Port service companies clean ships afloat, between dockings, so that fouling doesn't cost fuel. Divers are slow and at risk. They need a tethered underwater robot that swims to a steel hull, turns its underside to the plating, drives along it and strips the fouling with high-pressure water. The pilot works from the quay or a boat and must see ahead, astern and the plating just cleaned.

It works on ship's sides and flat bottoms, in harbour dirt and seawater, for full shifts. It is launched and recovered by a crane with one hook. This is a premium product: reliability and cleaning rate count for more than price. The maker builds subsea equipment to order, and has the usual machining, fabrication, plastics, composites, casting, electronics and finishing available in-house or from suppliers.

| Need | Target or limit |
|---|---|
| Volume | 30 a year |
| Size, ready to run | 1350 long, 1050 wide, 700 mm high at most |
| Mass in air | 120 kg at most |
| Crane load at the hook | 1200 N |
| Depth | 150 m, IP68 |
| Current while swimming | 2 knots |
| Cleaning rate | 400 m² an hour, with 30% of each lane overlapped |
| Cleaned path | no strip left inside it |
| Grip | stays on side or bottom at full pump pressure |
| Welds and plate edges | passes 5 mm |
| Pump on the quay | 220 bar at the robot's inlet, 135 L/min; feed hose G3/4 |
| Tether | 800 V DC, 5.2 kW, one fibre |
| Jets off the hull, or link lost | stop within 0.5 s |
| Power lost | rises unaided |
| Payload | 5 kg of thickness probes, weightless in water |

The designer's answer:

**Recoil and reach**

1. **The water sets the loads.** I allow 1.8 MPa of loss between the robot's inlet and the nozzles. The jets then leave at √(2 × 20.2 MPa / 1025) = 199 m/s. A sharp-edged 2.0 mm throat passes 0.70 × 3.14 mm² × 199 m/s = 26.2 L/min and kicks back with 89 N.

2. **Two spinning discs side by side, with a fixed row between them.** Each disc's jets land on a ring of 190 mm radius, and the axes are 456 mm apart, so the rings sweep 38 to 418 mm either side of the middle.
 - One disc for the same 836 mm path needs a rim about 908 mm across instead of 452. That makes the robot more than 1500 mm long, even if the disc reaches back under the body.
 - Staggered discs close the middle gap, but rims that don't collide then sit about 250 mm apart fore and aft, for about 1455 mm. Both break the length limit.
 - Side by side leaves a strip of 76 mm. Eight fixed 0.75 mm nozzles, 12 mm apart, cover it. Total flow is 4 × 26.2 + 8 × 3.7 = 134 L/min.

3. **The jets turn their own rotors.** Each nozzle points 25° off the hull's normal, outward and backward. The backward share gives 2 × 89 × 0.33 × 0.179 m = 10.5 N·m, so two sealed motors are saved. I estimate 330 to 400 rpm in water. The outward share sends the wash out through the 12 mm gap under the rim, which draws water from the shroud and sucks the head down.

**Staying on the plating**

4. **Thrusters press the robot on.** It has to swim, so it needs them anyway. Magnets would lose most of their pull over thick fouling and resist leaving the hull. Four vertical thrusters give 4 × 195 = 780 N. The jets lift with 4 × 89 × 0.908 + 100 = 423 N.

5. **The moment is the hard part.** About the rear of the tracks the jets lift with 323 × 0.881 + 100 × 0.729 = 357 N·m. Heading down a ship's side, the robot's own righting couple adds about 55. The thrusters return 390 × (0.659 + 0.042) = 273 N·m. The remaining 139 N·m needs about 160 N of suction at the head, or 0.6 kPa over both shrouds. This dependence stays open: moving the bow pair forward doesn't help, because it already stands partly above the discs' covers, which would block more of its water there.

6. **Rubber tracks, not wheels.** Two belts, 96 mm wide with 577 mm between wheel centres, spread 780 N at about 7 kPa, with the gaps in the tread counted in. Four wheels with 20 mm of contact each would press at about 100 kPa on soft paint.
 - With wet grip of 0.6, a track slips at 780 × 0.6 / 2 × 0.087 m = 20 N·m. A 0.9 N·m motor and a 60:1 gearbox, rated 45 N·m, have ample reserve.
 - At 50 rpm the belt runs at 0.46 m/s. The required rate takes 400 / 3600 / (0.836 × 0.7) = 0.19 m/s.

7. **Four horizontal thrusters.** The bow pair stands at 45°, the stern pair at 20° from astern. With all four at 45° their lines would meet near the middle and give little yaw. The stern lines pass 0.236 m from the middle: 2 × 195 × 0.236 = 92 N·m, less about 10 where a reversed jet meets a bow duct.

**A frame that floods, and dry cans that don't**

8. **Frame.** A 6 mm deck plate carries two 4 mm folded keels in 5052 aluminium. Outriggers of 10 mm 6061 plate reach to the tracks, and the middle ones bend round the stern thrusters' jets. Foam deck, nose block and six hidden floats offset the weight in water.

9. **Electronics.** Two 140 mm tubes with 6 mm walls lie between the keels. At 150 m their hoop stress is 1.5 × 70 / 6 = 18 MPa. One holds the 800 V converters and the 48 V bus, the other the control and communication. Thruster motors flood, so they need no shaft seals. Track drives stay dry behind two lip seals rated 20 bar.

10. **High-pressure path.** The G3/4 inlet turns on a cross-drilled shaft and feeds a hose to each disc. Each disc's spindle is pushed down with 22 MPa × 78.5 mm² = 1.7 kN. Two angular contact bearings share it and a third faces them.

11. **Stopping the jets.** An inductive switch in the head opens when the head lifts by 15 mm. The pump's dump valve stays open unless the permit through this switch holds it shut, so a broken link also stops the jets.

**Making thirty a year**

- Plates and keels: laser-cut, with bends only on keels, hose cheeks and column. Holes in plate edges are drilled and tapped in jigs.
- Shafts, seal housings and most pressure parts: turned. The bearings of each track drive share one bore, and so do those of each disc.
- Shrouds: spun from 316, then welded to a laser-cut rim and column.
- Ducts: eight per robot make 240 a year, enough for a mould in glass-filled PBT. The shape needs draft and cored bosses.
- Propellers, tail cones and skid: printed in PA12, so both propeller hands need no tools.
- Belts: moulded in rubber round a bought aramid ply.
- Floats: routed foam, sealed with resin and painted, with bonded metal sleeves for screws.
- Rotor nozzles: hardened 420 steel, screwed in as wear parts.
- Bought: motors, gearboxes, drivers, converters, cameras, sonar, hoses, bearings, seals, connectors and centre nozzles.

**Cables and hoses**

- Each drive has one cable with 48 V and data to a driver beside its motor. Clips hold the thruster cables where they cross the keels.
- Leads to the rear caps have loops, so a cap comes out by 110 mm before it is unplugged.
- Branch hoses bend to 100 mm or more against a least radius of 90. The centre hose bends to 60 against 50.

**Assembly and service**

1. Bolt keels, outriggers and hose cheeks to the deck plate, with a backing plate on each cheek's foot, and the bow brace between the keels.
2. Lift in the closed housings on their saddles.
3. Add the bench-built thrusters and the stern plate.
4. Hang each track plate with its drive, then idler, rollers, floats, belt and outer plate.
5. Bolt on the welded head with its rotors and jet bar.
6. Fit nose block, camera, deck and side floats.
7. Fit manifold and hoses, plug in the cables, leak test, and trim in a tank.

Horizontal thrusters unscrew from below with the deck on.

**Check against the brief**

- Volume: met by these processes. Cost: not costed.
- Size: met. 1205 long and 917 wide; about 590 high with the feed hose at its highest.
- Mass: not shown. The budget is 115 kg against 120, so the first robot must be weighed.
- Crane load: missed as drawn, with 94 MPa in the deck plate against 63. With probes the robot weighs 120 × 9.81 = 1177 N, which leaves 23 N for trapped water; hose and tether need their own lines. A swell makes the crane snatch, so lifting gear is usually held to a third of yield: 68 MPa for 316, and 150 for duplex steel 2205.
 - The 18 mm bar bends at 1200 × 138 / 4 / 573 mm³ = 72 MPa, so it is duplex.
 - The feet of the cheeks that hold it would bend at 600 × 26 / 245 mm³ = 64 if they were bare. They lie 117 mm below the bar, where hanging 11° stern down moves the pull 117 × 0.19 = 22 mm aft, almost onto the rear bolts, and roughly doubles their stress. A 5 mm duplex plate under their bolts' heads therefore reaches to 8 mm from the middle of the cheek's sheet. It leaves the feet 600 × 8 / 245 = 20 MPa, or about 40 at that angle. The plate itself bends at 600 × 26 / 308 mm³ = 51, or about 100.
 - The deck plate under them bends at about 600 × 131 / 1800 mm³ = 44 MPa, against a third of about 190, or 63. That holds for an even load. The strip between its two middle windows is 300 mm wide, and its middle lies 35 mm ahead of the bar. At 11° the pull passes 35 + 22 = 57 mm behind that middle, and the strip's rear edge can reach 44 × (1 + 6 × 57 / 300) = 94. The proof pull would take it to 188, almost its yield. The rear window must therefore start 70 mm further aft. The strip is then 370 wide with its middle under the bar, and its edge stays at 600 × 131 / 2220 × (1 + 6 × 22 / 370) = 48.
 - Each robot's lift gets a proof pull of 2400 N before delivery. It leans 11° toward the bow, because hanging stern down loads the deck plate unevenly too.
- Hook: Only 14 mm lie between the bar and the hose swivel, so a thick hook needs a sling or a thin shackle. The robot hangs about 11° stern down.
- Depth and IP68: to be tested. 15 bar stands against seals for 20.
- Current: to be tested. Thrust ahead is 390 × (0.71 + 0.94) = 640 N against ½ × 1025 × 1.03² × 0.42 m² × 1.1 = 250 N of body drag. The 22 mm feed hose adds about 14 N a metre across the stream, so 27 m of it use up the rest. The length allowed there, with the tether, has to be worked out. Sideways only the bow pair pushes without turning the robot, with 276 N, so the pilot must head into the current.
- Cleaning rate: drive speed met; stripping at 0.19 m/s to be tested.
- No strip left: missed when the robot drifts. The rings and the row overlap by 4 mm, but the row lies 152 mm behind the discs' axes, so a drift of 1.5° opens a strip, and the row must get wider. Ten jets of 0.67 mm on a longer bar take the same flow and overlap by 16 mm, enough for 6°. Whether a fixed jet clears its 12 mm pitch, and a disc the 17 mm between its passes at 330 rpm, is to be tested.
- Grip at full pressure: to be tested. Disc covers and track drives stand partly in the vertical thrusters' water, and may cost some of their 780 N. Without suction the head holds only to about 13 MPa at the inlet, and the bow vertical thrusters would have to give 195 + 139 / (2 × 0.659) = 300 N each. Each 100 N of pull on the feed hose takes 100 × 457 / 881 = 52 N more suction.
- 5 mm edges: to be tested. The skid, the lowest point of the head, is 6 mm up, and clears an edge by 1 mm while the tracks stand flat. With an edge under the middle of the tracks the robot can rock forward over it, by up to about 5 × 410 / 227 = 9 mm at the skid, which then slides on the paint.
- Pump: flow not shown. 134 L/min through G3/4 against 135 rests on the assumed 0.70 and 1.8 MPa, so it must be measured and the throats sized to suit; pressure to be tested. The manifold barrel is the most stressed pressure part, at an estimated 185 MPa, and needs a proof test. At 1.5 times the pressure that test takes it to 278 MPa, where 316 yields at 205, and a barrel that cracks on the quay can injure the crew. Barrel and welded inlet are therefore duplex 2205 as well, with a yield of 450. They are welded with 2209 filler and stay below 150 °C between passes. This procedure is new, and has to pass a test on a cut-up sample before the first barrel is made.
- Tether: not shown, and possible only with load control. Eight thrusters at full power would draw 184 A, and the bus gives 105. About four can run flat out. But 105 A at 48 V and 78 W at 12 V leave only 1.6% of 5.2 kW for converter losses, so the controller's limit must come down to about 100 A, which leaves 6%.
- Jet stop: estimated at 0.2 s, to be tested.
- Rising unaided: to be tested. It displaces about 111.4 L, or 114 kg of seawater, so it would sink at the full 115 kg budget. The parts add up to about 112.7 kg, which sinks in harbour water below 1.012 kg/L. Foam of a grade for 15 bar must be added, and trimmed to the weighed robot.
- Payload: missed as a ready mount. 49 N in air is a small load for the nose plate, but no screw pattern is reserved. Each probe needs an adapter. The discs' covers lie between that plate and the hull, so it must get a pattern of tapped holes and an arm that carries the probes to the cleaned plating behind the discs. Their place between column, sonar, lamps, anode and jet bar has to be worked out.
- Sight: met, with one camera ahead, one astern and one that looks down behind the head.
- Full shifts in dirt and seawater: to be tested. The thrusters' bearings are meant for 2400 hours at full speed; the life of the discs' seals must be worked out.

The feed hose swings through only 61°, between a rest on the deck and the lifting bar. The pilot must keep the hose astern.

The model that follows still has a nose plate without holes or arm for probes, a deck plate whose rear window starts too far forward, a row of jets that is too narrow, a current limit of 105 A and too little foam for harbour water. All five hold up its release.

design.py (build123d, millimetres) builds the pieces and their assembly, and ends with product, the parts list, where each made piece names the folder of its shop programs. Its other words: bodies: what moves as one, the first standing still; joins: how the copies of a body hold; joints: a tree, each at 0 in the pose drawn; stops: copies that meet at the end of a range; couples: gears, screws, belts and cables; rolls: how it runs on the floor; cables: drawn only; order: each copy with the way it comes from, and how far; show: about six seconds of the product at work; along: threaded on before the wire is fixed; carries: the load of its use; yearly: how many are made in a year; spec: the ratings, loads, sizes and flows of such a product; drives: what moves each axis; tools: tool points with their payload; balances: it walks, flies, swims or balances. Part 1 of 5:

FILE: design.py
"""Tracked hull cleaning robot with two cavitation discs. The bow is at -y, the hull is z = 0."""

import functools
import math

from build123d import *


SIDES = (-1, 1)
UP, DOWN, FORE, AFT = (0, 0, 1), (0, 0, -1), (0, -1, 0), (0, 1, 0)
ON_BASE = (Align.CENTER, Align.CENTER, Align.MIN)
PITCH = {3: 0.5, 4: 0.7, 5: 0.8, 6: 1, 8: 1.25, 10: 1.5}
CLEAR = {3: 3.4, 4: 4.5, 5: 5.5, 6: 6.6, 8: 9, 10: 11}
G14, G12, G34 = (13.157, 1.337), (20.955, 1.814), (26.441, 1.814)  # pipe threads to ISO 228: major diameter, pitch


def mirrored(half):
    """An outline from its right half."""
    return half + [(-p[0], *p[1:]) for p in half[::-1]]


def both(*spots):
    return [(s * x, y) for s in SIDES for x, y in spots]


def polar(r, angle):
    return r * math.cos(math.radians(angle)), r * math.sin(math.radians(angle))


def circle_of(r, count, start=0):
    return [polar(r, start + 360 * k / count) for k in range(count)]


def tapped(at, along, size, depth, pitch=None, through=False):
    """A tapped hole: blind ones are drilled three pitches deeper, through ones run out."""
    lead = pitch or PITCH[size]
    depth += 3 * lead if through else 0
    hole = dict(at=tuple(at), along=tuple(along), d=round((size - lead) * 20) / 20, depth=round(depth + 3 * lead, 1), tap=size, tap_depth=round(depth, 1))
    return {**hole, "pitch": pitch} if pitch else hole


def plain(at, along, d, depth):
    return dict(at=tuple(at), along=tuple(along), d=d, depth=depth)


def sunk(at, along, size, depth):
    """A clearance hole with the countersink of ISO 10642."""
    return {**plain(at, along, CLEAR[size], depth + 2), "countersink": round(2.24 * size + 0.05, 1)}


def radial(r, angle, z):
    """The mouth and the way of a hole that points at the axis."""
    return (*polar(r, angle), z), (*polar(-1, angle), 0)


# ---- Deck and nose block: rigid closed-cell buoyancy foam under a painted resin skin
DECK_Z, LANE_Z, RIDGE_Z, DECK_EDGE_Z = 381, 421, 431, 413
DECK_HALF, BOW_Y, STERN_Y = 446, -577, 568
DECK_PLAN = [(154, BOW_Y, 8), (DECK_HALF, -363, 8), (DECK_HALF, 400, 8), (316, STERN_Y, 30)]
DECK_BLEND, DECK_EDGE_R = 25, 3
PLATE_INSET, PLATE_EAR_L = 2, 85  # over each bow thruster the plate steps out to the deck's edge
DECK_SECTION = [(108, LANE_Z, DECK_BLEND), (128, RIDGE_Z, DECK_BLEND), (172, RIDGE_Z, DECK_BLEND), (226, LANE_Z, DECK_BLEND), (340, LANE_Z, DECK_BLEND), (392, RIDGE_Z, DECK_BLEND), (428, RIDGE_Z, 6)]
WELL_X, WELL_YS, WELL_D, WELL_THROAT = 243, (-182, 435), 208, 150
ROTOR_X, ROTOR_Y = 228, -404
HOSE_D, HOSE_BORE, HOSE_SLOT, HOSE_SLOT_W, HOSE_HEADING = 20, 12.5, 28, 26, 50
SLEEVE_D, SLEEVE_L = 14, 18
DECK_SLEEVES = both((205, -495), (285, -25), (285, 70), (412, 200), (60, 548))
BLOCK_HALF, BLOCK_Z, BLOCK_STEP_Z, BLOCK_END_Y = 150, 280, 300, -130
BLOCK_SLOPE = ((-578, 366), (-510, BLOCK_Z))
NOTCH_HALF, NOTCH_Y, NOTCH_Z, NOTCH_R, NOTCH_RAMP = 50, -488, 297, 12, 30
BLOCK_TAIL_HALF, BLOCK_SHOULDER_Y, BLOCK_TAIL_R = 120, -302, 12  # the tail leaves room for the screws inside the keels and for their key
BLOCK_STEP_Y, BLOCK_HEEL_Y = -400, -284  # behind the step a heel runs on to the brace, and buoys the head
LEAD_GROOVE_W, LEAD_GROOVE_Z = 20, 340  # the camera's lead passes with its plug on
BLOCK_SLEEVES = both((105, -510), (90, -160))

# ---- Frame
PLATE_T, SHEET_T, SHEET_R, RIB_T = 6, 4, 5, 10
EDGE_BREAK = 0.4  # cut edges that a hand meets are chamfered by so much, or tumbled
FRAME_TOP, FRAME_BOTTOM = DECK_Z - PLATE_T, 204
KEEL_IN = 152
KEEL_OUT = KEEL_IN + SHEET_T
KEEL_FRONT, KEEL_REAR, KEEL_CHIN = -564, 560, -437
KEEL_FLANGE_X, KEEL_BOLT_X, KEEL_BOLT_YS = 188, 176, (-500, -350, -90, 50, 200, 345, 505)
KEEL_FOOT_X, KEEL_FOOT_YS, FOOT_BOLT_X, FOOT_BOLT_YS = 118, (-425, -290), 131, (-408, -358, -308)
KEEL_WINDOWS = [[(-540, 350), (-450, 238), (-416, 238), (-416, 350)], [(-402, 350), (-402, 246), (-394, 246), (-318, 350)], [(-384, 230), (-222, 230), (-222, 318), (-320, 318)],
                [(-152, 230), (-82, 230), (-152, 340)], [(-140, 350), (-66, 230), (-16, 230), (-16, 350)], [(16, 230), (102, 230), (102, 350), (16, 350)],
                [(138, 230), (222, 230), (138, 340)], [(150, 350), (236, 234), (322, 350)], [(250, 230), (334, 230), (334, 340)], [(366, 230), (506, 230), (506, 296), (366, 296)]]
END_RIB_YS, MID_RIB_Y = (-291, 548), 120
RIB_TOP_XS, END_RIB_KEEL_ZS, END_RIB_TRACK_ZS = (208, 255), (334, 353), (178, 193)
MID_RIB_KEEL_ZS, MID_RIB_TRACK_ZS = (222, 290, 353), (122, 155, 190)
NOSE_FRONT, NOSE_REAR, NOSE_R = -540, -280, 102
NOSE_Z = FRAME_BOTTOM - PLATE_T
STERN_PLATE_Y, STERN_ZS, STERN_BOLT_ZS = 522, (216, 288), (230, 274)
BRACE_Y, BRACE_ZS, BRACE_BOLT_ZS, BRACE_WINDOW_ZS = -274, (212, 296, 350), (221, 335), (226, 280)  # takes the head's side loads

CLIP_YS, CLIP_EDGE_Z, CLIP_RISE = (-258, -128, -42, 470), 230, 8  # where the thrusters' cables cross the keels
DRAIN_D = 12  # the column floods and drains

# ---- Tracks. A wheel's z points outboard from the middle of the belt
TRACK_X, BELT_W, WHEEL_Z, IDLER_Y = 397, 96, 98, -100
WHEEL_R, WHEEL_HALF, WEB_HALF, DISH_R = 82, 46, 16, 72
CORD_R, CARCASS_R, POCKETS, RUN_PITCHES = 87, 92, 18, 19
BELT_PITCH = 2 * math.pi * CORD_R / POCKETS
WHEELBASE = round(RUN_PITCHES * BELT_PITCH)
SPROCKET_Y = IDLER_Y + WHEELBASE
TRACK_MID_Y = IDLER_Y + WHEELBASE / 2
LUG_GAP, TREAD_GROOVE, TREAD_ROWS = 8, 7, 4
POCKET_D, POCKET_W, POCKET_DEEP, RIB_PLAY = 25, 20, 7, 1
WHEEL_HOLES, WHEEL_HOLE_D = circle_of(47, 6), 36
TRACK_GAP, INNER_T, OUTER_T = 53, 8, 4
INNER_X = TRACK_X - TRACK_GAP - INNER_T
ROLLER_R, AXLE_D = 25, 12
ROLLERS = [(TRACK_MID_Y + y, WHEEL_Z + s * (WHEEL_R - ROLLER_R)) for s, ys in ((-1, (-171, -57, 57, 171)), (1, (-158, 0, 158))) for y in ys]
JACK_Z, JACK_L, JACK_SPACER, JACK_ACCESS_D, POST_Y, POST_D = 30, 80, 18, 13, 42, 16
TAKE_UP, LET_OFF = 8, 20  # the idler goes so far forward to tension the belt, and so far back to let its ribs over the wheels
OUTER_PLATE_VENTS = [*both((38, 50)), (WHEELBASE / 2 - POST_Y, 0)]
CORD_W, CORD_T = 94, 1.2
SHAFT_D, SEAT_D, KEY_W, KEY_L, KEY_DEEP, HUB_KEY_DEEP = 25, 20, 6, 25, 3.5, 2.8  # keyways to DIN 6885
HUB_BOSS_D, HUB_BOSS_Z, SPROCKET_KEY_L = 40, 40, 50  # 41 MPa on the aluminium flank at 45 N m
NOSE_FACE, NOSE_PILOT_D, NOSE_BOLTS = -TRACK_GAP - INNER_T, 60, circle_of(51, 6)
CAN_D, CAN_BORE, CAN_START, CAN_END, SPIGOT = 92, 84, -73, -325, 25
CAN_SCREW_Z, CAN_SCREW_ANGLES, CAN_RINGS, CAN_CORD = 6, (30, 150, 270), (13, 19), 2.5
CAN_MOUTH_D, CAN_STEP, CAN_RAMP, CAN_PORT = 85.5, 8.5, 2, (0, 27)  # the O-rings pass the screw holes in a wider mouth; the port is for a vacuum test
GEAR_FACE, GEAR_L, MOTOR_L, GEAR_BOLT_R, RATIO = CAN_START - SPIGOT, 75, 75, 35, 60
DRIVE_BEARING_ZS, DRIVE_SEAL_ZS, DRIVE_KEY_ZS = (-48, -93), (-34, -27), (12, -114)
DRIVER_SCREWS, DRIVER_PLUG_R, DRIVER_PLUG_ANGLES, DRIVER_PLUG = both((26, 0)), 29, (135, 315), (10, 14, 10)  # one plug for the phases, one for the Hall lead

# ---- Floats: with them the robot rises slowly in seawater when its power is off
FLOAT_T, SIDE_FLOAT_T, BELLY_T, FLOAT_ZS, FLOAT_NOTCH, ROLLER_ROOM = 100, 150, 196, (32, 164), 24, 31
SIDE_FLOAT = [(-105, 118), (-45, 112), (-30, 92), (110, 52), (110, 208), (-105, 208)]  # below the stern thrusters' jets, and above the idler's screws
BELLY_FLOAT = [(130, 56), (164, FLOAT_ZS[0]), (398, FLOAT_ZS[0]), (398, 120), (318, FLOAT_ZS[1]), (130, FLOAT_ZS[1])]
SIDE_FLOAT_SPOTS, TRACK_FLOAT_SPOTS = [(-40, 160), (80, 160)], [(165, WHEEL_Z), (320, WHEEL_Z)]

# ---- Thrusters. z = 0 is the duct's mouth, the pad is at +y
MOUTH_AF, BACK_AF, DUCT_L, DUCT_WALL, HUB_D = 143, 160, 70, 3.5, 58
THRUST_Z, WELL_MOUTH_Z = 282, 365
THRUST_SPOTS = [(388, -402, 135), (367, 318, 20)]  # mouth, and degrees from astern; the stern pair is turned toward the keels' line to give yaw
BRACKET_ZS, BRACKET_HALF, BRACKET_BOLTS = (-3, -117), 44, both((36, -88), (36, -108))  # screwed on from below, behind the duct
ARM_T, SIDE_ARM_T, ARM_TOP, ARM_ROOT_R, ARM_BLEND, RING_Z, BOSS_D, DRAFT = 4, 2.8, -42, 2, 20, -82, 12, 0.6
RIB_LEAN, RIB_END = 3, 0.4  # the mould parts along the ribs' edges, so these lean; at the mouth they stand so far off the wall
PAD_ROOT_R, PAD_FLOOR_R = 2, 1.5  # where the pad and its hollows meet the duct's wall
PAD_Y, PAD_HOLES = FRAME_TOP - PLATE_T - THRUST_Z, both((12, -23), (12, -55))
BASE_Z, BASE_PILOT_D, RING_R, RING_WALL, RING_WEB, PHASE_HOLE = -60, 36, 23.5, 2.3, 3, (0, 14)
MOTOR_SCREWS, TAIL_SCREWS = circle_of(RING_R, 4, 45), both((RING_R, 0))
LIMITER_D, LIMITER_FLANGE, LIMITER_T, INSERT_D = 6, 8, 1, 6
TAIL_PILOT_D, TAIL_CORE_D, TAIL_CORE_L = 2.15, 3.6, 10  # the tapping screws' holes are cored from both sides
THRUST_BEARING, THRUST_CLIP = (6, 19, 6), (20, 1.1)  # a 626: bore, outside and width; and the groove for its circlip, DIN 472
BELL_D, BELL_TOP, BELL_END, PROP_FACE, PROP_SCREW_Z, PROP_SCREW_ANGLES = 52, -7.5, -50, -5, -11, (30, 150, 270)
BELL_T, STACK_L = 7, 33
PROP_D, PROP_PITCH, BLADE_Z, BLADE_SECTIONS = 128, 78, -29, ((24, 28, 5), (44, 44, 3.6), (66, 58, 2.4))  # radius, chord, thickness
TAIL_L, TAIL_DOME, TAIL_WALL, TAIL_SEAT_Z, TAIL_SLIT, PUCK_D, PUCK_H = 58, 28, 2, RING_Z - 5, 7.5, 35.5, 14

# ---- Cleaning head
RIM_Z = 12  # over plate edges, welds and barnacles of 6
RIM_T, RIM_R, RIM_IN_R, BRIDGE_HALF = 4, 226, 209, 142
SKID_Y, SKID_D, SKID_SOLE_D, SKID_T, SKID_WEAR = -106, 64, 28, 6, 1  # meets the paint before the rim does
HULL_SWITCH_Y, HULL_SWITCH_D, HULL_SWITCH_ZS, HULL_NUT_T, LEAD_HOLE_D = -52, 30, (7.5, 70), 4, 20  # it opens when the head has lifted by 15
SHROUD_TOP, SHROUD_T, SHROUD_FOOT_R, SHROUD_CORNER_R, SHROUD_BLEND = 128, 2, 214, 150, 24
SHROUD_FOOT = RIM_Z + RIM_T
PORT_D, PORTS, NECK_D = 46, both((59, -59), (59, 59)), 24
STIFFENER_SCREWS, STIFFENER_D = circle_of(59, 2, -30), 80
BAFFLE_D, BAFFLE_T, SHIM_T = 236, 4, 4
COLUMN_HALF, COLUMN_L, COLUMN_T, COLUMN_R, COLUMN_CAP_T = 39, 111, 2, 10, 8
COLUMN_SEAM = 84
COLUMN_TOP = NOSE_Z - COLUMN_CAP_T
COLUMN_BOLTS = both((26, -95), (26, 0), (26, 95))
SWIVEL_D, SWIVEL_TOP, SWIVEL_SPLIT, SWIVEL_END, SWIVEL_SCREWS = 56, SHROUD_TOP - SHROUD_T - SHEET_T, 107, 55, circle_of(21.5, 4, 45)
SWIVEL_BEARING_ZS, WEEP_Z, CARRIER_TOP, STUB_TOP = (65, 74, 83), 103.5, 110, 152
CLAMP_GAP, GLAND_D, GLAND_ZS = 1, 18, (112.5, 118.5)  # the bearings may be 0.75 short, and the cap still clamps them before it meets the barrel
SWIVEL_SEAL_Z, SEAL_CLIP, SEAL_CLIP_BORE = WEEP_Z - 8.5, (27.2, 1.3), 21.4  # the upper lip seal's back, and groove and opening of the circlip under it
UNION_Z, FERRULE_Z, FERRULE_TOP = 138, 160, 201
HUB_TOP, HUB_NECK_D, ARM_Z, ARM_D, ARM_BORE, ARM_START, ARM_END = 53.5, 20, 39, 16, 10, 12, 170
HEAD_D, HEAD_TOP_D, HEAD_TOP, HEAD_SOCKET, HEAD_FACE = 26, 19, 13, 8.5, -14  # lengths run from where the axes of arm and nozzle meet
HEAD_BEND, HEAD_ROLL = 75, 20  # a nozzle is bent down from its arm's line, and rolled about that line
WATERWAY_D, SPINDLE_THREAD, SPINDLE_TIP, SPINDLE_RELIEF, HUB_RING_Z, COLLAR_AF, STUD_L = 6, (14, 1), 44, (55, 57), 61, 17, 12
THROAT_D, THROAT_ZS = 2, (0.8, -2)  # a nozzle's throat is sharp-edged, and its jet contracts

# ---- Centre jets: a fixed row behind the column, fed from the right hose, cleans the strip between the discs
JET_COUNT, JET_PITCH, JET_THROAT_D, JET_THREAD, JET_STUD_L, JET_HEAD_H = 8, 12, 0.75, 6, 6, 4
JET_BAR_HALF, JET_BAR_W, JET_BAR_ZS, JET_BOSS_HALF, JET_BOSS_Z = 56, 20, (30, 50), 12, 60
JET_FOOT_HALF, JET_FOOT_L, JET_FOOT_T, JET_FOOT_R, JET_LIP_HALF, JET_LIP_T, JET_LIP_Z = 22, 20, 8, 10, 48, 4, RIM_Z + 1  # the lip lies against the bridge's rear edge
JET_Y, JET_BAR_SCREWS = BRIDGE_HALF + JET_BAR_W / 2, both((14, BRIDGE_HALF - 11))
GALLERY_D, GALLERY_Z, GALLERY_THREAD, GALLERY_PLUG_L = 6, 42, (8, 1), 8
CENTRE_HOSE_D, CENTRE_HOSE_BORE, CENTRE_HOSE_R, CENTRE_SEAT, CENTRE_UNION_L = 13, 6.4, 60, 16, 42
TEE_Z, TEE_HEADING, TEE_D, TEE_HALF, TEE_SEAT, TEE_PORT = 268, 135, 25, 43, 13, 24
CENTRE_HOSE_RUN, CENTRE_HOSE_KNEE_Z = 250, 150  # straight through the windows of keel and brace, then down

# ---- Hose manifold. The z of its shaft and barrel runs across the robot
MANIFOLD_Z, BAR_Z, BAR_D, BARREL_D, CHEEK_IN, CHEEK_HALF = 457, 498, 18, 35, 69, 46
CHEEK_OUT = CHEEK_IN + SHEET_T
CHEEK_FOOT_X, CHEEK_BOLTS, CHEEK_SLOT, CHEEK_POCKET_H = 30, both((45, -25), (45, 25)), 6.5, 20
CHEEK_BACK_X, CHEEK_BACK_T = 63, 5  # the backing of a foot ends just short of the cheek's bend
JOURNAL_D, JOURNAL_FLATS, BARREL_HALF, UNION_L, MANIFOLD_RING_Z = 24.95, 21.4, 67.3, 19, 43
BARREL_BORE, RING_ROOM, BACKUP_T = 25.1, 3.3, 1.4
WAIST_D, CROSS_HOLE_D, CROSS_HOLE_Z = 20.5, 6.5, 4.5  # where the water enters the shaft
SHAFT_COLLAR_D, BUSH_LEAD = 27, 0.8  # the O-rings, 26.1 across, pass the plain cheek's hole and are led into the bush
OUTLET_SEAT, OUTLET_END, OUTLET_FERRULE_D = 22, 52, 25  # a ferrule grips 30 of hose
INLET_ANGLE, FEED_D, FEED_END = 36, 22, 157
INLET_BORE, INLET_BOSS_D, INLET_BEVEL_ZS, INLET_SLOT = 14, 30, (15.5, 22.5), (13.8, 8)
REST_Y, REST_TOP, REST_D = 62, 433, 16  # the post that the inlet comes down on
HOSE_WAY = [(195, 0, MANIFOLD_Z, 250), (335, -78, 451, 150), (396, -232, 447, 110), (ROTOR_X, ROTOR_Y, 445, 100)]  # corners, with their radii; the hose bears 90 inside

# ---- Pressure housings; a cap's z points outward from the tube's end
HOUSING_X, HOUSING_Z, SADDLE_YS, HOUSING_D, HOUSING_BORE = 74, 298, (0, 350), 140, 128
CAP_T, CAP_SPIGOT, CAP_BOSS_D, CAP_BOSS, CAP_RINGS, CAP_CORD = 16, 18, 104, 3, (5, 12), 3
CAP_SCREWS, CAP_PORTS = circle_of(61, 4, 45), circle_of(36, 6, 30)
HOUSING_Y = sum(SADDLE_YS) / 2
TUBE_HALF = (SADDLE_YS[1] - SADDLE_YS[0] - RIB_T) / 2 - CAP_T
SADDLE_BOLT_ZS, SADDLE_SENSOR_Z = (232, 353), 200
TRAY_HALF, TRAY_L, TONGUE_XS, FORK_DEEP, TRAY_SLOT = 62.8, TUBE_HALF - CAP_SPIGOT - 0.2, (41, 51), 29, (109, 6.2, 8)
STANDOFF, BOARD_T = 6, 1.6
POWER_BOARD, CONTROL_BOARD, CONTROL_BOARD_Y, BOARD_EDGE = (96, 190), (90, 110), 40, 5
MODULE_EAR, MIDDLE_POST_Y, GAP_PAD = 3, 12, (1.5, 230, PLATE_T)
EARTH_STUD, TRAY_EARTH = (0, -50), (-51, 102)
BOND_SCREWS, BOND_SEAT, BOND_NOTCH, BOND_WASHER_T = both(((HOUSING_D + HOUSING_BORE) / 4, 0)), 5, 7, 0.4  # they earth the tube to each cap, outside the O-rings
MODULES = {  # across, along, high; the tray, the side of it, the places
    "Bus converter": ((36, 100, 10), "power", -1, [(-21, -52), (21, -52), (-21, 52)]),
    "Auxiliary converter": ((36, 50, 12), "power", -1, [(21, 27)]),
    "Contactor": ((30, 48, 36), "power", -1, [(21, 78)]),
    "Main fuse": ((14, 70, 16), "power", -1, [(51, -40)]),
    "Computer": ((60, 80, 22), "control", 1, [(0, -62)]),
    "Fibre switch": ((70, 110, 20), "control", -1, [(0, 45)]),
    "Inertial unit": ((45, 60, 22), "control", -1, [(0, -60)])}

# ---- Front camera
CAMERA_Z, CAMERA_Y, CAMERA, CAMERA_R = 350, -576, (82, 30, 58), 8.5
BEZEL, BEZEL_R, CAMERA_POCKET, CAMERA_POCKET_R = (92, 34, 6), 3, (74, 21, 40), 4.5
BEZEL_SCREWS, CAMERA_FLANGE_T, CAMERA_SCREWS, CAMERA_PORT = both((42, -13), (42, 13)), 9, both((29, 49)), (-24, -5)  # the port is for a vacuum test
WINDOW_RIM, WINDOW_RIM_T, WINDOW_PLAY, WINDOW_CORD, WINDOW_GROOVE = 4, 4, 0.3, 1.5, (2.2, 2, 1.15)  # the groove: from the pocket, wide and deep
CAMERA_STANDOFF, CAMERA_SOCKET, CAMERA_SOCKET_AT = 12, (10, 6, 7), (-25, 6.8)
LENSES, CAMERA_BOARD_SCREWS = {"Camera light": (-24, 14), "Camera lens": (6, 18), "Scaling laser": (29, 11)}, ((-12.5, 0), (19.3, 0))
POD_AXIS, POD_D, POD_L, POD_FOOT, POD_SCREW_X, SONAR_SCREW_X = 28, 40, 60, 6, 26, 44
SONAR_Y, LAMPS, REAR_CAMERA_X, TETHER_Z = -470, both((76, -385)), 105, HOUSING_Z - 36
BEACON_X, BEACON_Z, BEACON_D, BEACON_L = 15, 252, 36, 64  # its head stands out astern, in open water
ANODE, HEAD_ANODE = (470, 180), (76, -345)
LEAK_R, LEAK_W, LEAK_T = 60, 6, 1  # a ring on each cap, so that one of them holds the tube's lowest point in any attitude


# ---------------------------------------------------------------- sketches and features that many pieces share

def outline(points, plane=Plane.XY, r=0):
    """A polygon. A third number, or r, rounds a corner."""
    with BuildSketch() as shape:
        Polygon(*[p[:2] for p in points], align=None)
        for p in points:
            if radius := (p[2] if len(p) > 2 else r):
                fillet(shape.vertices().sort_by_distance((*p[:2], 0))[0], radius)
    return plane * shape.sketch


def corners(profile):
    """A half section (r, z) with its chamfers drawn: a third number chamfers a corner."""
    points = []
    for k, p in enumerate(profile):
        for q in (profile[k - 1], profile[(k + 1) % len(profile)]) if len(p) > 2 else (None,):
            share = p[2] / math.dist(p[:2], q[:2]) if q else 0
            points.append((p[0] + (q[0] - p[0]) * share, p[1] + (q[1] - p[1]) * share) if q else p)
    return points


def half_section(profile):
    return outline(corners(profile), Plane.XZ)


def groove(r, floor, z0, z1):
    return [(r, z0), (floor, z0), (floor, z1), (r, z1)]


def ring_grooves(bore, cord, zs):
    """O-ring grooves on a spigot, for 20% of squeeze."""
    return [p for z in sorted(zs) for p in groove(bore / 2 - 0.05, bore / 2 - 0.8 * cord, z - 0.66 * cord, z + 0.66 * cord)]


def drilling(holes):
    """The room that drills, taps and countersinks leave."""
    rooms = []
    for h in holes:
        r = h["d"] / 2
        wall = [(r, 0)]
        if "tap" in h:
            wall = [(h["tap"] / 2, 0), (h["tap"] / 2, h["tap_depth"]), (r, h["tap_depth"])]
        elif "countersink" in h:
            wall = [(h["countersink"] / 2, 0), (r, h["countersink"] / 2 - r)]
        with BuildPart() as room:
            revolve(half_section([(0, 0), *wall, (r, h["depth"]), (0, h["depth"] + 0.6 * r)]), Axis.Z)
        rooms.append(Plane(h["at"], z_dir=h["along"]) * room.part.solid())
    return rooms


def turned(profile, holes=()):
    with BuildPart() as piece:
        revolve(half_section(profile), Axis.Z)
        if holes:
            add(drilling(holes), mode=Mode.SUBTRACT)
    return piece.part


def tube(d, bore, z0, z1):
    return [(bore / 2, z0), (d / 2, z0), (d / 2, z1), (bore / 2, z1)]


def bend_section(centre, start, r, t, plane):
    """The quarter ring of a right-angled bend, from the angle start."""
    with BuildSketch() as ring:
        with Locations(centre):
            Circle(r + t)
            Circle(r, mode=Mode.SUBTRACT)
            Rectangle(r + t, r + t, rotation=start, align=(Align.MIN, Align.MIN), mode=Mode.INTERSECT)
    return plane * ring.sketch


def rounded_way(points):
    """A way in space whose corners (x, y, z, radius) are rounded: its ends, and the start, middle and end of each bend."""
    spots, way = [Vector(p[:3]) for p in points], []
    for k, corner in enumerate(spots[1:-1], 1):
        back, ahead, r = (spots[k - 1] - corner).normalized(), (spots[k + 1] - corner).normalized(), points[k][3]
        half = math.radians(back.get_angle(ahead)) / 2
        way.append((corner + back * (r / math.tan(half)), corner + (back + ahead).normalized() * (r / math.sin(half) - r), corner + ahead * (r / math.tan(half))))
    return spots[0], way, spots[-1]


def across(y):
    """A plane across the robot, with its x and z, facing the bow."""
    return Plane.XZ.offset(-y)


def level(z):
    return Plane.XY.offset(z)


def thruster_place(side, k):
    """Horizontal thrusters hang under the deck plate. The bow pair's lines meet at y = -14, the stern pair's at y = -690.

    That gives 80 N m of yaw; 10 more are lost where a reversed stern jet meets the bow's vertical duct, 340 away."""
    x, y, angle = THRUST_SPOTS[k]
    way = Vector(*polar(1, 90 - side * angle), 0)
    return Plane((side * x, y, THRUST_Z), x_dir=Vector(UP).cross(way), z_dir=way).location


def well_place(side, k):
    """Vertical thrusters have their pads on the keels."""
    return Plane((side * WELL_X, WELL_YS[k], WELL_MOUTH_Z), x_dir=(0, side, 0), z_dir=UP).location


def hose_slot(wider=0):
    with BuildSketch() as slots:
        for s in SIDES:
            x, y = polar(HOSE_SLOT / 2 + 6, HOSE_HEADING)
            with Locations((s * (ROTOR_X + x), ROTOR_Y + y)):
                SlotCenterToCenter(HOSE_SLOT + 12, HOSE_SLOT_W + wider, rotation=s * HOSE_HEADING)
    return slots.sketch


# ---------------------------------------------------------------- deck and frame

WELLS = both(*[(WELL_X, y) for y in WELL_YS])
CHEEK_POCKET = (CHEEK_OUT - CHEEK_FOOT_X + 10, 2 * CHEEK_HALF + 12, 7)
CHEEK_POCKET_X, CHEEK_SLOT_L = (CHEEK_OUT + CHEEK_FOOT_X) / 2, 2 * CHEEK_HALF + CHEEK_SLOT


def deck_section():
    past = 4  # the side chamfer runs on past the edge
    return outline(mirrored([*DECK_SECTION, (DECK_HALF + past, DECK_EDGE_Z - past), (DECK_HALF + past, DECK_Z)]), Plane.XZ)


def make_deck():
    with BuildPart() as deck:
        extrude(outline(mirrored(DECK_PLAN), level(DECK_Z)), RIDGE_Z - DECK_Z + 1, dir=UP)
        extrude(deck_section(), -BOW_Y + 1, both=True, mode=Mode.INTERSECT)
        with BuildSketch(level(DECK_Z)):
            with Locations(WELLS):
                Circle(WELL_D / 2)
        extrude(amount=RIDGE_Z - DECK_Z, mode=Mode.SUBTRACT)
        walls = [f for f in deck.faces() if abs(f.normal_at().Z) < 0.01]
        rim = [e for f in walls for e in f.edges() if e.bounding_box().min.Z > DECK_Z + 1]
        fillet(rim, DECK_EDGE_R)
        with BuildSketch(level(DECK_Z)):
            add(hose_slot())
            with Locations(both((CHEEK_IN + SHEET_T / 2, 0))):
                SlotOverall(CHEEK_SLOT_L, CHEEK_SLOT, rotation=90)
            with Locations((0, REST_Y)):
                Circle(REST_D / 2 + 0.5)
        extrude(amount=RIDGE_Z - DECK_Z, mode=Mode.SUBTRACT)
        with BuildSketch(level(DECK_Z)):  # room for the cheeks' feet
            with Locations(both((CHEEK_POCKET_X, 0))):
                RectangleRounded(*CHEEK_POCKET)
        extrude(amount=CHEEK_POCKET_H, mode=Mode.SUBTRACT)
        with BuildSketch(level(DECK_Z)):
            with Locations(DECK_SLEEVES):
                Circle(SLEEVE_D / 2 + 0.1)
        extrude(amount=SLEEVE_L, mode=Mode.SUBTRACT)
    return deck.part


BLOCK_BROW = 5  # the top edge of the nose leans back
BLOCK_SIDE = [(BLOCK_SLOPE[0][0] + BLOCK_BROW, FRAME_TOP), BLOCK_SLOPE[0], BLOCK_SLOPE[1], (BLOCK_END_Y, BLOCK_Z), (BLOCK_END_Y, FRAME_TOP)]
BLOCK_PLAN = mirrored([(BLOCK_HALF, BLOCK_SLOPE[0][0]), (BLOCK_HALF, BLOCK_SHOULDER_Y), (BLOCK_TAIL_HALF, BLOCK_SHOULDER_Y, BLOCK_TAIL_R), (BLOCK_TAIL_HALF, BLOCK_END_Y)])
BLOCK_SOLE = mirrored([(BLOCK_HALF, BLOCK_SLOPE[0][0]), (BLOCK_HALF, BLOCK_STEP_Y), (BLOCK_TAIL_HALF, BLOCK_STEP_Y, BLOCK_TAIL_R), (BLOCK_TAIL_HALF, BLOCK_HEEL_Y)])


def make_nose_block():
    """The floor of the camera's notch is a ramp, which runs out just above the chin."""
    with BuildPart() as recess:
        extrude(outline(mirrored([(NOTCH_HALF, BOW_Y - 10), (NOTCH_HALF, NOTCH_Y, NOTCH_R)]), level(BLOCK_Z)), FRAME_TOP - BLOCK_Z, dir=UP)
        split(bisect_by=Plane((0, NOTCH_Y, NOTCH_Z), z_dir=(0, *polar(1, 90 + NOTCH_RAMP))))
    with BuildPart() as block:
        extrude(outline(BLOCK_PLAN, level(BLOCK_STEP_Z)), FRAME_TOP - BLOCK_STEP_Z, dir=UP)
        extrude(outline(BLOCK_SOLE, level(BLOCK_Z)), BLOCK_STEP_Z - BLOCK_Z, dir=UP)
        extrude(outline(BLOCK_SIDE, Plane.YZ), BLOCK_HALF, both=True, mode=Mode.INTERSECT)
        chin = [(a + b) / 2 for a, b in zip(*BLOCK_SLOPE)]
        fillet([block.edges().sort_by_distance((s * BLOCK_HALF, *chin))[0] for s in SIDES], DECK_EDGE_R)
        add(recess.part, mode=Mode.SUBTRACT)
        with BuildSketch(level(LEAD_GROOVE_Z)):
            Rectangle(LEAD_GROOVE_W, -2 * BOW_Y)
        extrude(amount=FRAME_TOP - LEAD_GROOVE_Z, mode=Mode.SUBTRACT)
        with BuildSketch(level(FRAME_TOP)):
            with Locations(BLOCK_SLEEVES):
                Circle(SLEEVE_D / 2 + 0.1)
        extrude(amount=-SLEEVE_L, mode=Mode.SUBTRACT)
    return block.part


SLEEVE = [(3, -SLEEVE_L), (SLEEVE_D / 2, -SLEEVE_L, 0.5), *groove(SLEEVE_D / 2, 6, -13, -11), *groove(SLEEVE_D / 2, 6, -7, -5), (SLEEVE_D / 2, 0, 0.5), (3, 0)]


def make_foam_sleeve():
    """Tapped M6; the grooves key the resin."""
    return turned(SLEEVE)


FLOAT_SLEEVE = [(max(r, CLEAR[6] / 2), *more) for r, *more in SLEEVE]


def make_float_sleeve():
    """A float's screw clamps this, and not the foam."""
    return turned(FLOAT_SLEEVE)


def notch(y, z):
    """Room for a screw's head and key, open to the nearer edge of a float."""
    return SlotCenterPoint((y, z + math.copysign(WHEEL_R / 2, z - WHEEL_Z)), (y, z), FLOAT_NOTCH)


def slab(shape, t, holes):
    with BuildPart() as foam:
        extrude(shape, t, dir=UP)
        add(drilling(holes), mode=Mode.SUBTRACT)
    return foam.part


SIDE_FLOAT_HOLES, TRACK_FLOAT_HOLES, BELLY_FLOAT_HOLES = ([plain((*p, t), DOWN, SLEEVE_D + 0.2, t + 1) for p in spots] for spots, t in ((SIDE_FLOAT_SPOTS, SIDE_FLOAT_T), (TRACK_FLOAT_SPOTS, FLOAT_T), (TRACK_FLOAT_SPOTS, BELLY_T)))


def make_side_float():
    with BuildSketch() as shape:
        add(outline(SIDE_FLOAT, r=10))
        with BuildSketch(mode=Mode.SUBTRACT):
            notch(*ROLLERS[4])
    return slab(shape.sketch, SIDE_FLOAT_T, SIDE_FLOAT_HOLES)


def make_belly_float():
    with BuildSketch() as shape:
        add(outline(BELLY_FLOAT, r=10))
        with BuildSketch(mode=Mode.SUBTRACT):
            for k in (2, 3, 5):
                notch(*ROLLERS[k])
    return slab(shape.sketch, BELLY_T, BELLY_FLOAT_HOLES)


def make_track_float():
    """It fills the track between the rollers."""
    low, high = (ROLLERS[k][0] - TRACK_MID_Y for k in (3, 6))
    with BuildSketch() as shape:
        with Locations((TRACK_MID_Y, 0)):
            add(outline(mirrored([(low, FLOAT_ZS[0]), (low, 132), (high, 132), (high, FLOAT_ZS[1])])))
        with Locations(ROLLERS):
            Circle(ROLLER_ROOM, mode=Mode.SUBTRACT)
        with BuildSketch(mode=Mode.SUBTRACT):
            notch(MID_RIB_Y, MID_RIB_TRACK_ZS[0])
    return slab(shape.sketch, FLOAT_T, TRACK_FLOAT_HOLES)


KEEL_BOLTS = both(*[(KEEL_BOLT_X, y) for y in KEEL_BOLT_YS])
RIB_BOLTS = both(*[(x, y) for y in (*END_RIB_YS, MID_RIB_Y) for x in RIB_TOP_XS])
PAD_BOLTS = [tuple((thruster_place(s, k) * Pos(x, 0, z)).position)[:2] for s in SIDES for k in (0, 1) for x, z in BRACKET_BOLTS]
CAMERA_BOLTS = [(x, CAMERA_Y + y) for x, y in CAMERA_SCREWS]
DECK_WINDOWS = [([(0, -335)], (260, 300)), ([(0, 315)], (260, 400)), (both((232, 200)), (70, 120)), (both((367, 5)), (105, 180)), (both((380, -195)), (85, 160))]
DECK_PLATE_HOLES = [sunk((*p, DECK_Z), DOWN, size, PLATE_T) for size, spots in ((6, KEEL_BOLTS + BLOCK_SLEEVES), (5, RIB_BOLTS + CAMERA_BOLTS)) for p in spots]
DECK_PLATE_HOLES += [tapped((*p, DECK_Z), DOWN, 5, PLATE_T, through=True) for p in PAD_BOLTS]


def make_deck_plate():
    with BuildPart() as plate:
        with BuildSketch(level(FRAME_TOP)):
            add(outline(mirrored(DECK_PLAN)))
            offset(amount=-PLATE_INSET)
            with BuildSketch():
                with Locations(both(DECK_PLAN[1][:2])):
                    Circle(PLATE_EAR_L)
                add(outline(mirrored(DECK_PLAN)), mode=Mode.INTERSECT)
            add(hose_slot(14), mode=Mode.SUBTRACT)  # the hoses bear on the deck, clear of this edge
            with Locations(WELLS):
                Circle(WELL_THROAT / 2, mode=Mode.SUBTRACT)
            for spots, size in DECK_WINDOWS:
                with Locations(spots):
                    RectangleRounded(*size, 30, mode=Mode.SUBTRACT)
            for size, spots in ((6, [*DECK_SLEEVES, (0, REST_Y)]), (8, CHEEK_BOLTS)):
                with Locations(spots):
                    Circle(CLEAR[size] / 2, mode=Mode.SUBTRACT)
        extrude(amount=PLATE_T)
        add(drilling(DECK_PLATE_HOLES), mode=Mode.SUBTRACT)
    return plate.part


KEEL_HOLES = [*[(y, z) for y in END_RIB_YS for z in END_RIB_KEEL_ZS], *[(MID_RIB_Y, z) for z in MID_RIB_KEEL_ZS], *[(y, z) for y in SADDLE_YS for z in SADDLE_BOLT_ZS],
              *[(STERN_PLATE_Y, z) for z in STERN_BOLT_ZS], *[(BRACE_Y, z) for z in BRACE_BOLT_ZS], *[(y + x, WELL_MOUTH_Z + z) for y in WELL_YS for x, z in PAD_HOLES]]


@functools.cache
def make_right_keel():
    """A truss with a flange outward under the deck plate, and a foot inward on the nose plate."""
    top, low, (a, b) = FRAME_TOP - SHEET_T - SHEET_R, FRAME_BOTTOM + SHEET_T + SHEET_R, KEEL_FOOT_YS
    relief = [(a - SHEET_T, FRAME_BOTTOM), (a - SHEET_T, low + 3, 1.5), (a, low + 3, 1.5), (a, low), (b, low), (b, low + 3, 1.5), (b + SHEET_T, low + 3, 1.5), (b + SHEET_T, FRAME_BOTTOM)]
    with BuildPart() as keel:
        with BuildSketch(Plane.YZ.offset(KEEL_IN)):
            add(outline([(KEEL_FRONT, top), (KEEL_FRONT, 350, 10), (KEEL_CHIN, FRAME_BOTTOM, 4), *relief, (KEEL_REAR, FRAME_BOTTOM, 20), (KEEL_REAR, top)]))
            for window in KEEL_WINDOWS:
                add(outline(window, r=4), mode=Mode.SUBTRACT)
            with Locations(KEEL_HOLES):
                Circle(CLEAR[5] / 2, mode=Mode.SUBTRACT)
        extrude(amount=SHEET_T)
        extrude(bend_section((KEEL_OUT + SHEET_R, top), 90, SHEET_R, SHEET_T, across(KEEL_FRONT)), KEEL_REAR - KEEL_FRONT, dir=AFT)
        with BuildSketch(level(FRAME_TOP)):
            add(outline([(KEEL_OUT + SHEET_R, KEEL_FRONT), (KEEL_OUT + SHEET_R + 3, KEEL_FRONT), (KEEL_FLANGE_X, KEEL_FRONT + 20), (KEEL_FLANGE_X, KEEL_REAR, 6), (KEEL_OUT + SHEET_R, KEEL_REAR)]))
            with Locations([(KEEL_BOLT_X, y) for y in KEEL_BOLT_YS]):
                Circle(CLEAR[6] / 2, mode=Mode.SUBTRACT)
        extrude(amount=-SHEET_T)
        extrude(bend_section((KEEL_IN - SHEET_R, low), 270, SHEET_R, SHEET_T, across(a)), b - a, dir=AFT)
        with BuildSketch(level(FRAME_BOTTOM)):
            add(outline([(KEEL_IN - SHEET_R, a), (KEEL_IN - SHEET_R, b), (KEEL_FOOT_X, b, 6), (KEEL_FOOT_X, a, 6)]))
            with Locations([(FOOT_BOLT_X, y) for y in FOOT_BOLT_YS]):
                Circle(CLEAR[6] / 2, mode=Mode.SUBTRACT)
        extrude(amount=SHEET_T)
    return keel.part


def make_left_keel():
    return mirror(make_right_keel(), Plane.YZ)


def outrigger_holes(keel_zs, track_zs):
    return [*[tapped((x, 0, FRAME_TOP), DOWN, 5, 12) for x in RIB_TOP_XS], *[tapped((KEEL_OUT, 0, z), (1, 0, 0), 5, 14) for z in keel_zs], *[tapped((INNER_X, 0, z), (-1, 0, 0), 5, 14) for z in track_zs]]


RIB_HEAD = [(KEEL_OUT, 364), (KEEL_OUT + 7, 370), (KEEL_FLANGE_X + 2, 370), (KEEL_FLANGE_X + 2, FRAME_TOP), (268, FRAME_TOP)]  # clears the keel's flange
END_RIB_HOLES, MID_RIB_HOLES = outrigger_holes(END_RIB_KEEL_ZS, END_RIB_TRACK_ZS), outrigger_holes(MID_RIB_KEEL_ZS, MID_RIB_TRACK_ZS)


def make_end_outrigger():
    with BuildPart() as rib:
        with BuildSketch(Plane.XZ):
            add(outline([*RIB_HEAD, (268, 356, 5), (253, 340, 5), (253, 240, 10), (292, 201, 10), (INNER_X, 201), (INNER_X, 170), (236, 170, 5), (181, 230, 10), (166, 312, 5), (KEEL_OUT, 324)]))
            add(outline([(180, 350), (180, 305), (193, 236), (242, 183), (242, 350)], r=5), mode=Mode.SUBTRACT)
        extrude(amount=RIB_T / 2, both=True)
        add(drilling(END_RIB_HOLES), mode=Mode.SUBTRACT)
    return rib.part


def make_mid_outrigger():
    """It bends round the stern thruster's jet."""
    with BuildPart() as rib:
        with BuildSketch(Plane.XZ):
            add(outline([*RIB_HEAD, (268, 356, 5), (240, 354, 20), (214, 322, 30), (214, 240, 30), (250, 204, 30), (INNER_X, 204), (INNER_X, 110), (290, 110, 20), (KEEL_OUT, 210)]))
            add(outline([(222, 186), (296, 130), (308, 130), (308, 186)], r=4), mode=Mode.SUBTRACT)
        extrude(amount=RIB_T / 2, both=True)
        add(drilling(MID_RIB_HOLES), mode=Mode.SUBTRACT)
    return rib.part


BRACE_HOLES = [tapped((s * KEEL_IN, 0, z), (-s, 0, 0), 5, 14) for s in SIDES for z in BRACE_BOLT_ZS]


def make_bow_brace():
    """The nose block's tail slides between its ears, and the cables of lamps and sonar pass its windows."""
    low, top, ear = BRACE_ZS
    with BuildPart() as brace:
        with BuildSketch(Plane.XZ):
            add(outline(mirrored([(KEEL_IN, low), (KEEL_IN, ear), (BLOCK_TAIL_HALF + 4, ear, 5), (BLOCK_TAIL_HALF + 4, top, 5)])))
            for x, wide in ((0, 52), *both((79, 78))):
                with Locations((x, sum(BRACE_WINDOW_ZS) / 2)):
                    RectangleRounded(wide, BRACE_WINDOW_ZS[1] - BRACE_WINDOW_ZS[0], 10, mode=Mode.SUBTRACT)
        extrude(amount=RIB_T / 2, both=True)
        add(drilling(BRACE_HOLES), mode=Mode.SUBTRACT)
    return brace.part


NOSE_SENSOR_SPOTS = [(x + s * POD_SCREW_X, y) for x, y in LAMPS for s in SIDES] + both((SONAR_SCREW_X, SONAR_Y))
NOSE_PLATE_HOLES = [tapped((*p, FRAME_BOTTOM), DOWN, size, PLATE_T, through=True) for size, spots in ((5, NOSE_SENSOR_SPOTS), (6, [HEAD_ANODE])) for p in spots]
FOOT_BOLTS = both(*[(FOOT_BOLT_X, y) for y in FOOT_BOLT_YS])

def make_nose_plate():
    with BuildPart() as plate:
        with BuildSketch(level(NOSE_Z)):
            add(outline(mirrored([(KEEL_OUT, NOSE_FRONT, NOSE_R), (KEEL_OUT, NOSE_REAR, 8)])))
            with Locations(FOOT_BOLTS + [(x, ROTOR_Y + y) for x, y in COLUMN_BOLTS]):
                Circle(CLEAR[6] / 2, mode=Mode.SUBTRACT)
            with Locations((0, ROTOR_Y)):  # vents the column; the hull switch's lead passes with its plug on
                Circle(LEAD_HOLE_D / 2, mode=Mode.SUBTRACT)
        extrude(amount=PLATE_T)
        add(drilling(NOSE_PLATE_HOLES), mode=Mode.SUBTRACT)
    return plate.part


STERN_HOLES = [*[tapped((s * KEEL_IN, 0, z), (-s, 0, 0), 5, 14) for s in SIDES for z in STERN_BOLT_ZS], tapped((-HOUSING_X, RIB_T / 2, TETHER_Z), FORE, 20, RIB_T, 1.5, through=True),
               *[tapped((REAR_CAMERA_X + s * POD_SCREW_X, 0, STERN_ZS[1]), DOWN, 5, 12) for s in SIDES], *[tapped((BEACON_X + s * POD_SCREW_X, RIB_T / 2, BEACON_Z), FORE, 5, RIB_T, through=True) for s in SIDES]]


def make_stern_plate():
    with BuildPart() as plate:
        with BuildSketch(Plane.XZ):
            add(outline(mirrored([(KEEL_IN, z) for z in STERN_ZS])))
            with Locations((BEACON_X, BEACON_Z)):
                Circle(BEACON_D / 2 + 0.5, mode=Mode.SUBTRACT)
            with Locations((92, 246)):
                SlotOverall(66, 30, mode=Mode.SUBTRACT)
        extrude(amount=RIB_T / 2, both=True)
        add(drilling(STERN_HOLES), mode=Mode.SUBTRACT)
    return plate.part


# ---------------------------------------------------------------- tracks

def belt_stations(shift):
    """Places round the belt, one a pitch, on the wheels' surface; their x points outward."""
    places = []
    for turn in (0, 180):
        end = Rot(0, 0, turn) * Pos(WHEELBASE / 2, 0)
        places += [end * Rot(0, 0, -90 + (k + shift) * 360 / POCKETS) * Pos(WHEEL_R, 0) for k in range(POCKETS // 2)]
        places += [end * Pos(-(k + shift) * WHEELBASE / RUN_PITCHES, WHEEL_R) * Rot(0, 0, 90) for k in range(RUN_PITCHES)]
    return places


def belt_ribs():
    with BuildSketch() as ribs:
        with Locations([p * Pos(POCKET_D / 2 - POCKET_DEEP, 0) for p in belt_stations(0.5)]):
            Circle(POCKET_D / 2 - RIB_PLAY)
        SlotCenterToCenter(WHEELBASE, 2 * WHEEL_R + 2, mode=Mode.INTERSECT)
    return ribs.sketch


def make_belt_cord():
    """An endless ply on the pitch line; its inboard edge stands on the mould's floor."""
    with BuildPart() as ply:
        with BuildSketch(level(-BELT_W / 2)):
            SlotCenterToCenter(WHEELBASE, 2 * CORD_R + CORD_T)
            SlotCenterToCenter(WHEELBASE, 2 * CORD_R - CORD_T, mode=Mode.SUBTRACT)
        extrude(amount=CORD_W)
    return ply.part


def make_track_belt():
    """Rubber, vulcanised round its cord ply, with ribs inside that drive and guide it."""
    row = (BELT_W + TREAD_GROOVE) / TREAD_ROWS
    with BuildPart() as belt:
        with BuildSketch():
            SlotCenterToCenter(WHEELBASE, 2 * WHEEL_Z)
            SlotCenterToCenter(WHEELBASE, 2 * WHEEL_R, mode=Mode.SUBTRACT)
            with Locations([p * Pos(CARCASS_R - WHEEL_R + 1, 0) for p in belt_stations(0)]):
                Polygon((0, LUG_GAP / 2 - 1.5), (0, 1.5 - LUG_GAP / 2), (6, -LUG_GAP / 2 - 1), (6, LUG_GAP / 2 + 1), align=None, mode=Mode.SUBTRACT)
        extrude(amount=BELT_W / 2, both=True)
        with BuildSketch(*[level(row * (k - TREAD_ROWS / 2)) for k in range(1, TREAD_ROWS)]):
            SlotCenterToCenter(WHEELBASE, 2 * WHEEL_Z + 2)
            SlotCenterToCenter(WHEELBASE, 2 * CARCASS_R + 2, mode=Mode.SUBTRACT)
        extrude(amount=TREAD_GROOVE / 2, both=True, mode=Mode.SUBTRACT)
        extrude(belt_ribs(), POCKET_W / 2 - RIB_PLAY, both=True)
        add(make_belt_cord(), mode=Mode.SUBTRACT)
    return belt.part


def wheel_section(bore, outboard, middle=()):
    """Dished on both sides; outboard: the floor of the outer dish."""
    rim = [(DISH_R, -WHEEL_HALF, 1), (WHEEL_R, -WHEEL_HALF, 1), *middle, (WHEEL_R, WHEEL_HALF, 1), (DISH_R, WHEEL_HALF, 1)]
    return [(bore / 2, -WEB_HALF, 0.5), (DISH_R, -WEB_HALF), *rim, (DISH_R, outboard), (bore / 2, outboard, 0.5)]


SPROCKET = wheel_section(SEAT_D, HUB_BOSS_Z)
IDLER = wheel_section(23, WEB_HALF, groove(WHEEL_R, WHEEL_R - POCKET_DEEP, -POCKET_W / 2, POCKET_W / 2))
IDLER_HOLES = [plain(*radial(WHEEL_R, 180, s * JACK_Z), JACK_ACCESS_D, WHEEL_R - DISH_R + 2) for s in SIDES]  # the jack screws go in through the rim
POCKET_R = WHEEL_R - POCKET_DEEP + POCKET_D / 2


def make_sprocket():
    with BuildPart() as wheel:
        revolve(half_section(SPROCKET), Axis.Z)
        revolve(half_section(tube(2 * DISH_R, HUB_BOSS_D, WEB_HALF, HUB_BOSS_Z)), Axis.Z, mode=Mode.SUBTRACT)
        with Locations(WHEEL_HOLES):
            Hole(WHEEL_HOLE_D / 2)
        with PolarLocations(POCKET_R, POCKETS):
            Cylinder(POCKET_D / 2, POCKET_W, mode=Mode.SUBTRACT)
        Box(SEAT_D / 2 + HUB_KEY_DEEP, KEY_W, 2 * HUB_BOSS_Z, align=(Align.MIN, Align.CENTER, Align.CENTER), mode=Mode.SUBTRACT)
    return wheel.part


def make_idler():
    with BuildPart() as wheel:
        revolve(half_section(IDLER), Axis.Z)
        with Locations(WHEEL_HOLES):
            Hole(WHEEL_HOLE_D / 2)
        add(drilling(IDLER_HOLES), mode=Mode.SUBTRACT)
    return wheel.part


def tapped_end(d, z, size, depth):
    """The lower end of a rod, with a tapped hole in it."""
    core, deep = (size - PITCH[size]) / 2, depth + 3 * PITCH[size]
    return [(0, z + deep + 0.6 * core), (core, z + deep), (core, z + depth), (size / 2, z + depth), (size / 2, z), (d / 2, z, 0.5)]


def spacer_section(d, half, size, depth, middle=()):
    end = tapped_end(d, -half, size, depth)
    return [*end, *middle, *[(p[0], -p[1], *p[2:]) for p in end[::-1]]]


CLIP_Z = WEB_HALF + 1.7
IDLER_AXLE = spacer_section(19.95, TRACK_GAP, 8, 12, groove(9.975, 9.5, -CLIP_Z - 1.3, -CLIP_Z) + groove(9.975, 9.5, CLIP_Z, CLIP_Z + 1.3))
JACK_HOLES = [tapped((-10, 0, s * JACK_Z), (1, 0, 0), 6, 20, through=True) for s in SIDES]
ROLLER_AXLE = spacer_section(AXLE_D, TRACK_GAP, 6, 14)
ROLLER = [(AXLE_D / 2 + 0.1, 1 - TRACK_GAP, 0.5), (12, 1 - TRACK_GAP, 0.5), (12, -WHEEL_HALF), (ROLLER_R, -WHEEL_HALF, 2), *groove(ROLLER_R, ROLLER_R - POCKET_DEEP, -POCKET_W / 2, POCKET_W / 2),
          (ROLLER_R, WHEEL_HALF, 2), (12, WHEEL_HALF), (12, TRACK_GAP - 1, 0.5), (AXLE_D / 2 + 0.1, TRACK_GAP - 1, 0.5)]
POST = [(3, -30), (POST_D / 2, -30, 0.5), (POST_D / 2, 0, 0.5), (3, 0)]


def make_idler_axle():
    return turned(IDLER_AXLE, JACK_HOLES)


def make_roller_axle():
    return turned(ROLLER_AXLE)


def make_roller():
    return turned(ROLLER)


def make_tension_post():
    return turned(POST)


def track_plate_holes():
    with BuildSketch() as holes:
        with Locations(ROLLERS + [(IDLER_Y + POST_Y, WHEEL_Z)]):
            Circle(CLEAR[6] / 2)
        with Locations((IDLER_Y + (LET_OFF - TAKE_UP) / 2, WHEEL_Z)):
            SlotCenterToCenter(TAKE_UP + LET_OFF, 8.4)
    return holes.sketch


RIB_TRACK_HOLES = [(y, z) for y in END_RIB_YS for z in END_RIB_TRACK_ZS] + [(MID_RIB_Y, z) for z in MID_RIB_TRACK_ZS]
INNER_PLATE_HOLES = [*[tapped((0, *p), (1, 0, 0), 6, INNER_T, through=True) for p in (ANODE, *SIDE_FLOAT_SPOTS)], *[plain((0, *p), (1, 0, 0), CLEAR[5], INNER_T + 1) for p in RIB_TRACK_HOLES]]


def make_inner_track_plate():
    """Cut back ahead of the idler's axle, for a spanner on the jack screw, and under the stern thruster."""
    front, rear = END_RIB_YS[0] - 12, END_RIB_YS[1] + 12
    with BuildPart() as plate:
        with BuildSketch(Plane.YZ):
            add(outline([(front, 202), (front, 169), (-200, 165, 30), (IDLER_Y - 20, 135, 20), (IDLER_Y - 20, 70, 20), (IDLER_Y + 60, 30, 30), (rear, 30, 50), (rear, 202), (410, 202), (390, 192), (160, 192), (140, 202)], r=6))
            add(track_plate_holes(), mode=Mode.SUBTRACT)
            with Locations((SPROCKET_Y, WHEEL_Z)):
                Circle(NOSE_PILOT_D / 2 + 0.2, mode=Mode.SUBTRACT)
                with Locations(NOSE_BOLTS):
                    Circle(CLEAR[6] / 2, mode=Mode.SUBTRACT)
            with Locations(TRACK_FLOAT_SPOTS):
                Circle(CLEAR[6] / 2, mode=Mode.SUBTRACT)
            with Locations((30, WHEEL_Z), (242, WHEEL_Z)):
                SlotOverall(110, 56, mode=Mode.SUBTRACT)
        extrude(amount=INNER_T)
        add(drilling(INNER_PLATE_HOLES), mode=Mode.SUBTRACT)
    return plate.part


def make_outer_track_plate():
    """Its edge swells round each roller's screw."""
    half = [(200, -62), (246, -56), (312, -24), (312, 24), (246, 56), (200, 62)]
    with BuildPart() as plate:
        with BuildSketch(Plane.YZ):
            with Locations(ROLLERS):
                Circle(13)
            with Locations((TRACK_MID_Y, WHEEL_Z)):
                add(outline(mirrored(half), r=15))
                with GridLocations(76, 0, 3, 1):
                    SlotOverall(84, 12, rotation=90, mode=Mode.SUBTRACT)
                with Locations((-182, 0)), GridLocations(0, 33, 1, 3):
                    SlotOverall(100, 11, mode=Mode.SUBTRACT)
                with Locations(OUTER_PLATE_VENTS):
                    Circle(CLEAR[6] / 2, mode=Mode.SUBTRACT)
            add(track_plate_holes(), mode=Mode.SUBTRACT)
            with Locations((SPROCKET_Y, WHEEL_Z)):  # for a key to the sprocket's screw
                Circle(5, mode=Mode.SUBTRACT)
        extrude(amount=OUTER_T)
    return plate.part


CAN_STEP_R = CAN_MOUTH_D / 2 - 0.05


def can_screw_holes(z):
    return [tapped(*radial(CAN_STEP_R, a, z), 4, 8.2) for a in CAN_SCREW_ANGLES]


def can_mouth(end, inward):
    return [(CAN_MOUTH_D / 2, end, 0.5), (CAN_MOUTH_D / 2, end + inward * (CAN_STEP + 0.2)), (CAN_BORE / 2, end + inward * (CAN_STEP + 0.2 + CAN_RAMP))]


DRIVE_NOSE = [(23.5, GEAR_FACE, 0.5), (CAN_BORE / 2 - 0.05, GEAR_FACE, 1), *ring_grooves(CAN_BORE, CAN_CORD, [CAN_START - z for z in CAN_RINGS]), (CAN_BORE / 2 - 0.05, CAN_START - CAN_STEP),
              (CAN_STEP_R, CAN_START - CAN_STEP, 0.3), (CAN_STEP_R, CAN_START), (58, CAN_START, 0.5), (58, NOSE_FACE, 0.5), (NOSE_PILOT_D / 2, NOSE_FACE), (NOSE_PILOT_D / 2, -19, 1), (20, -19, 1), (20, DRIVE_SEAL_ZS[0]), (19, DRIVE_SEAL_ZS[0]), (19, DRIVE_BEARING_ZS[0] + 12), (23.5, DRIVE_BEARING_ZS[0] + 12)]
DRIVE_NOSE_HOLES = [*[tapped((*p, NOSE_FACE), DOWN, 6, NOSE_FACE - CAN_START, through=True) for p in NOSE_BOLTS], *[tapped((*p, GEAR_FACE), UP, 5, 10) for p in circle_of(GEAR_BOLT_R, 4)], *can_screw_holes(CAN_START - CAN_SCREW_Z)]
SHAFT_TOP, DRIVE_KEY_LS = HUB_BOSS_Z - 0.5, (SPROCKET_KEY_L, KEY_L)
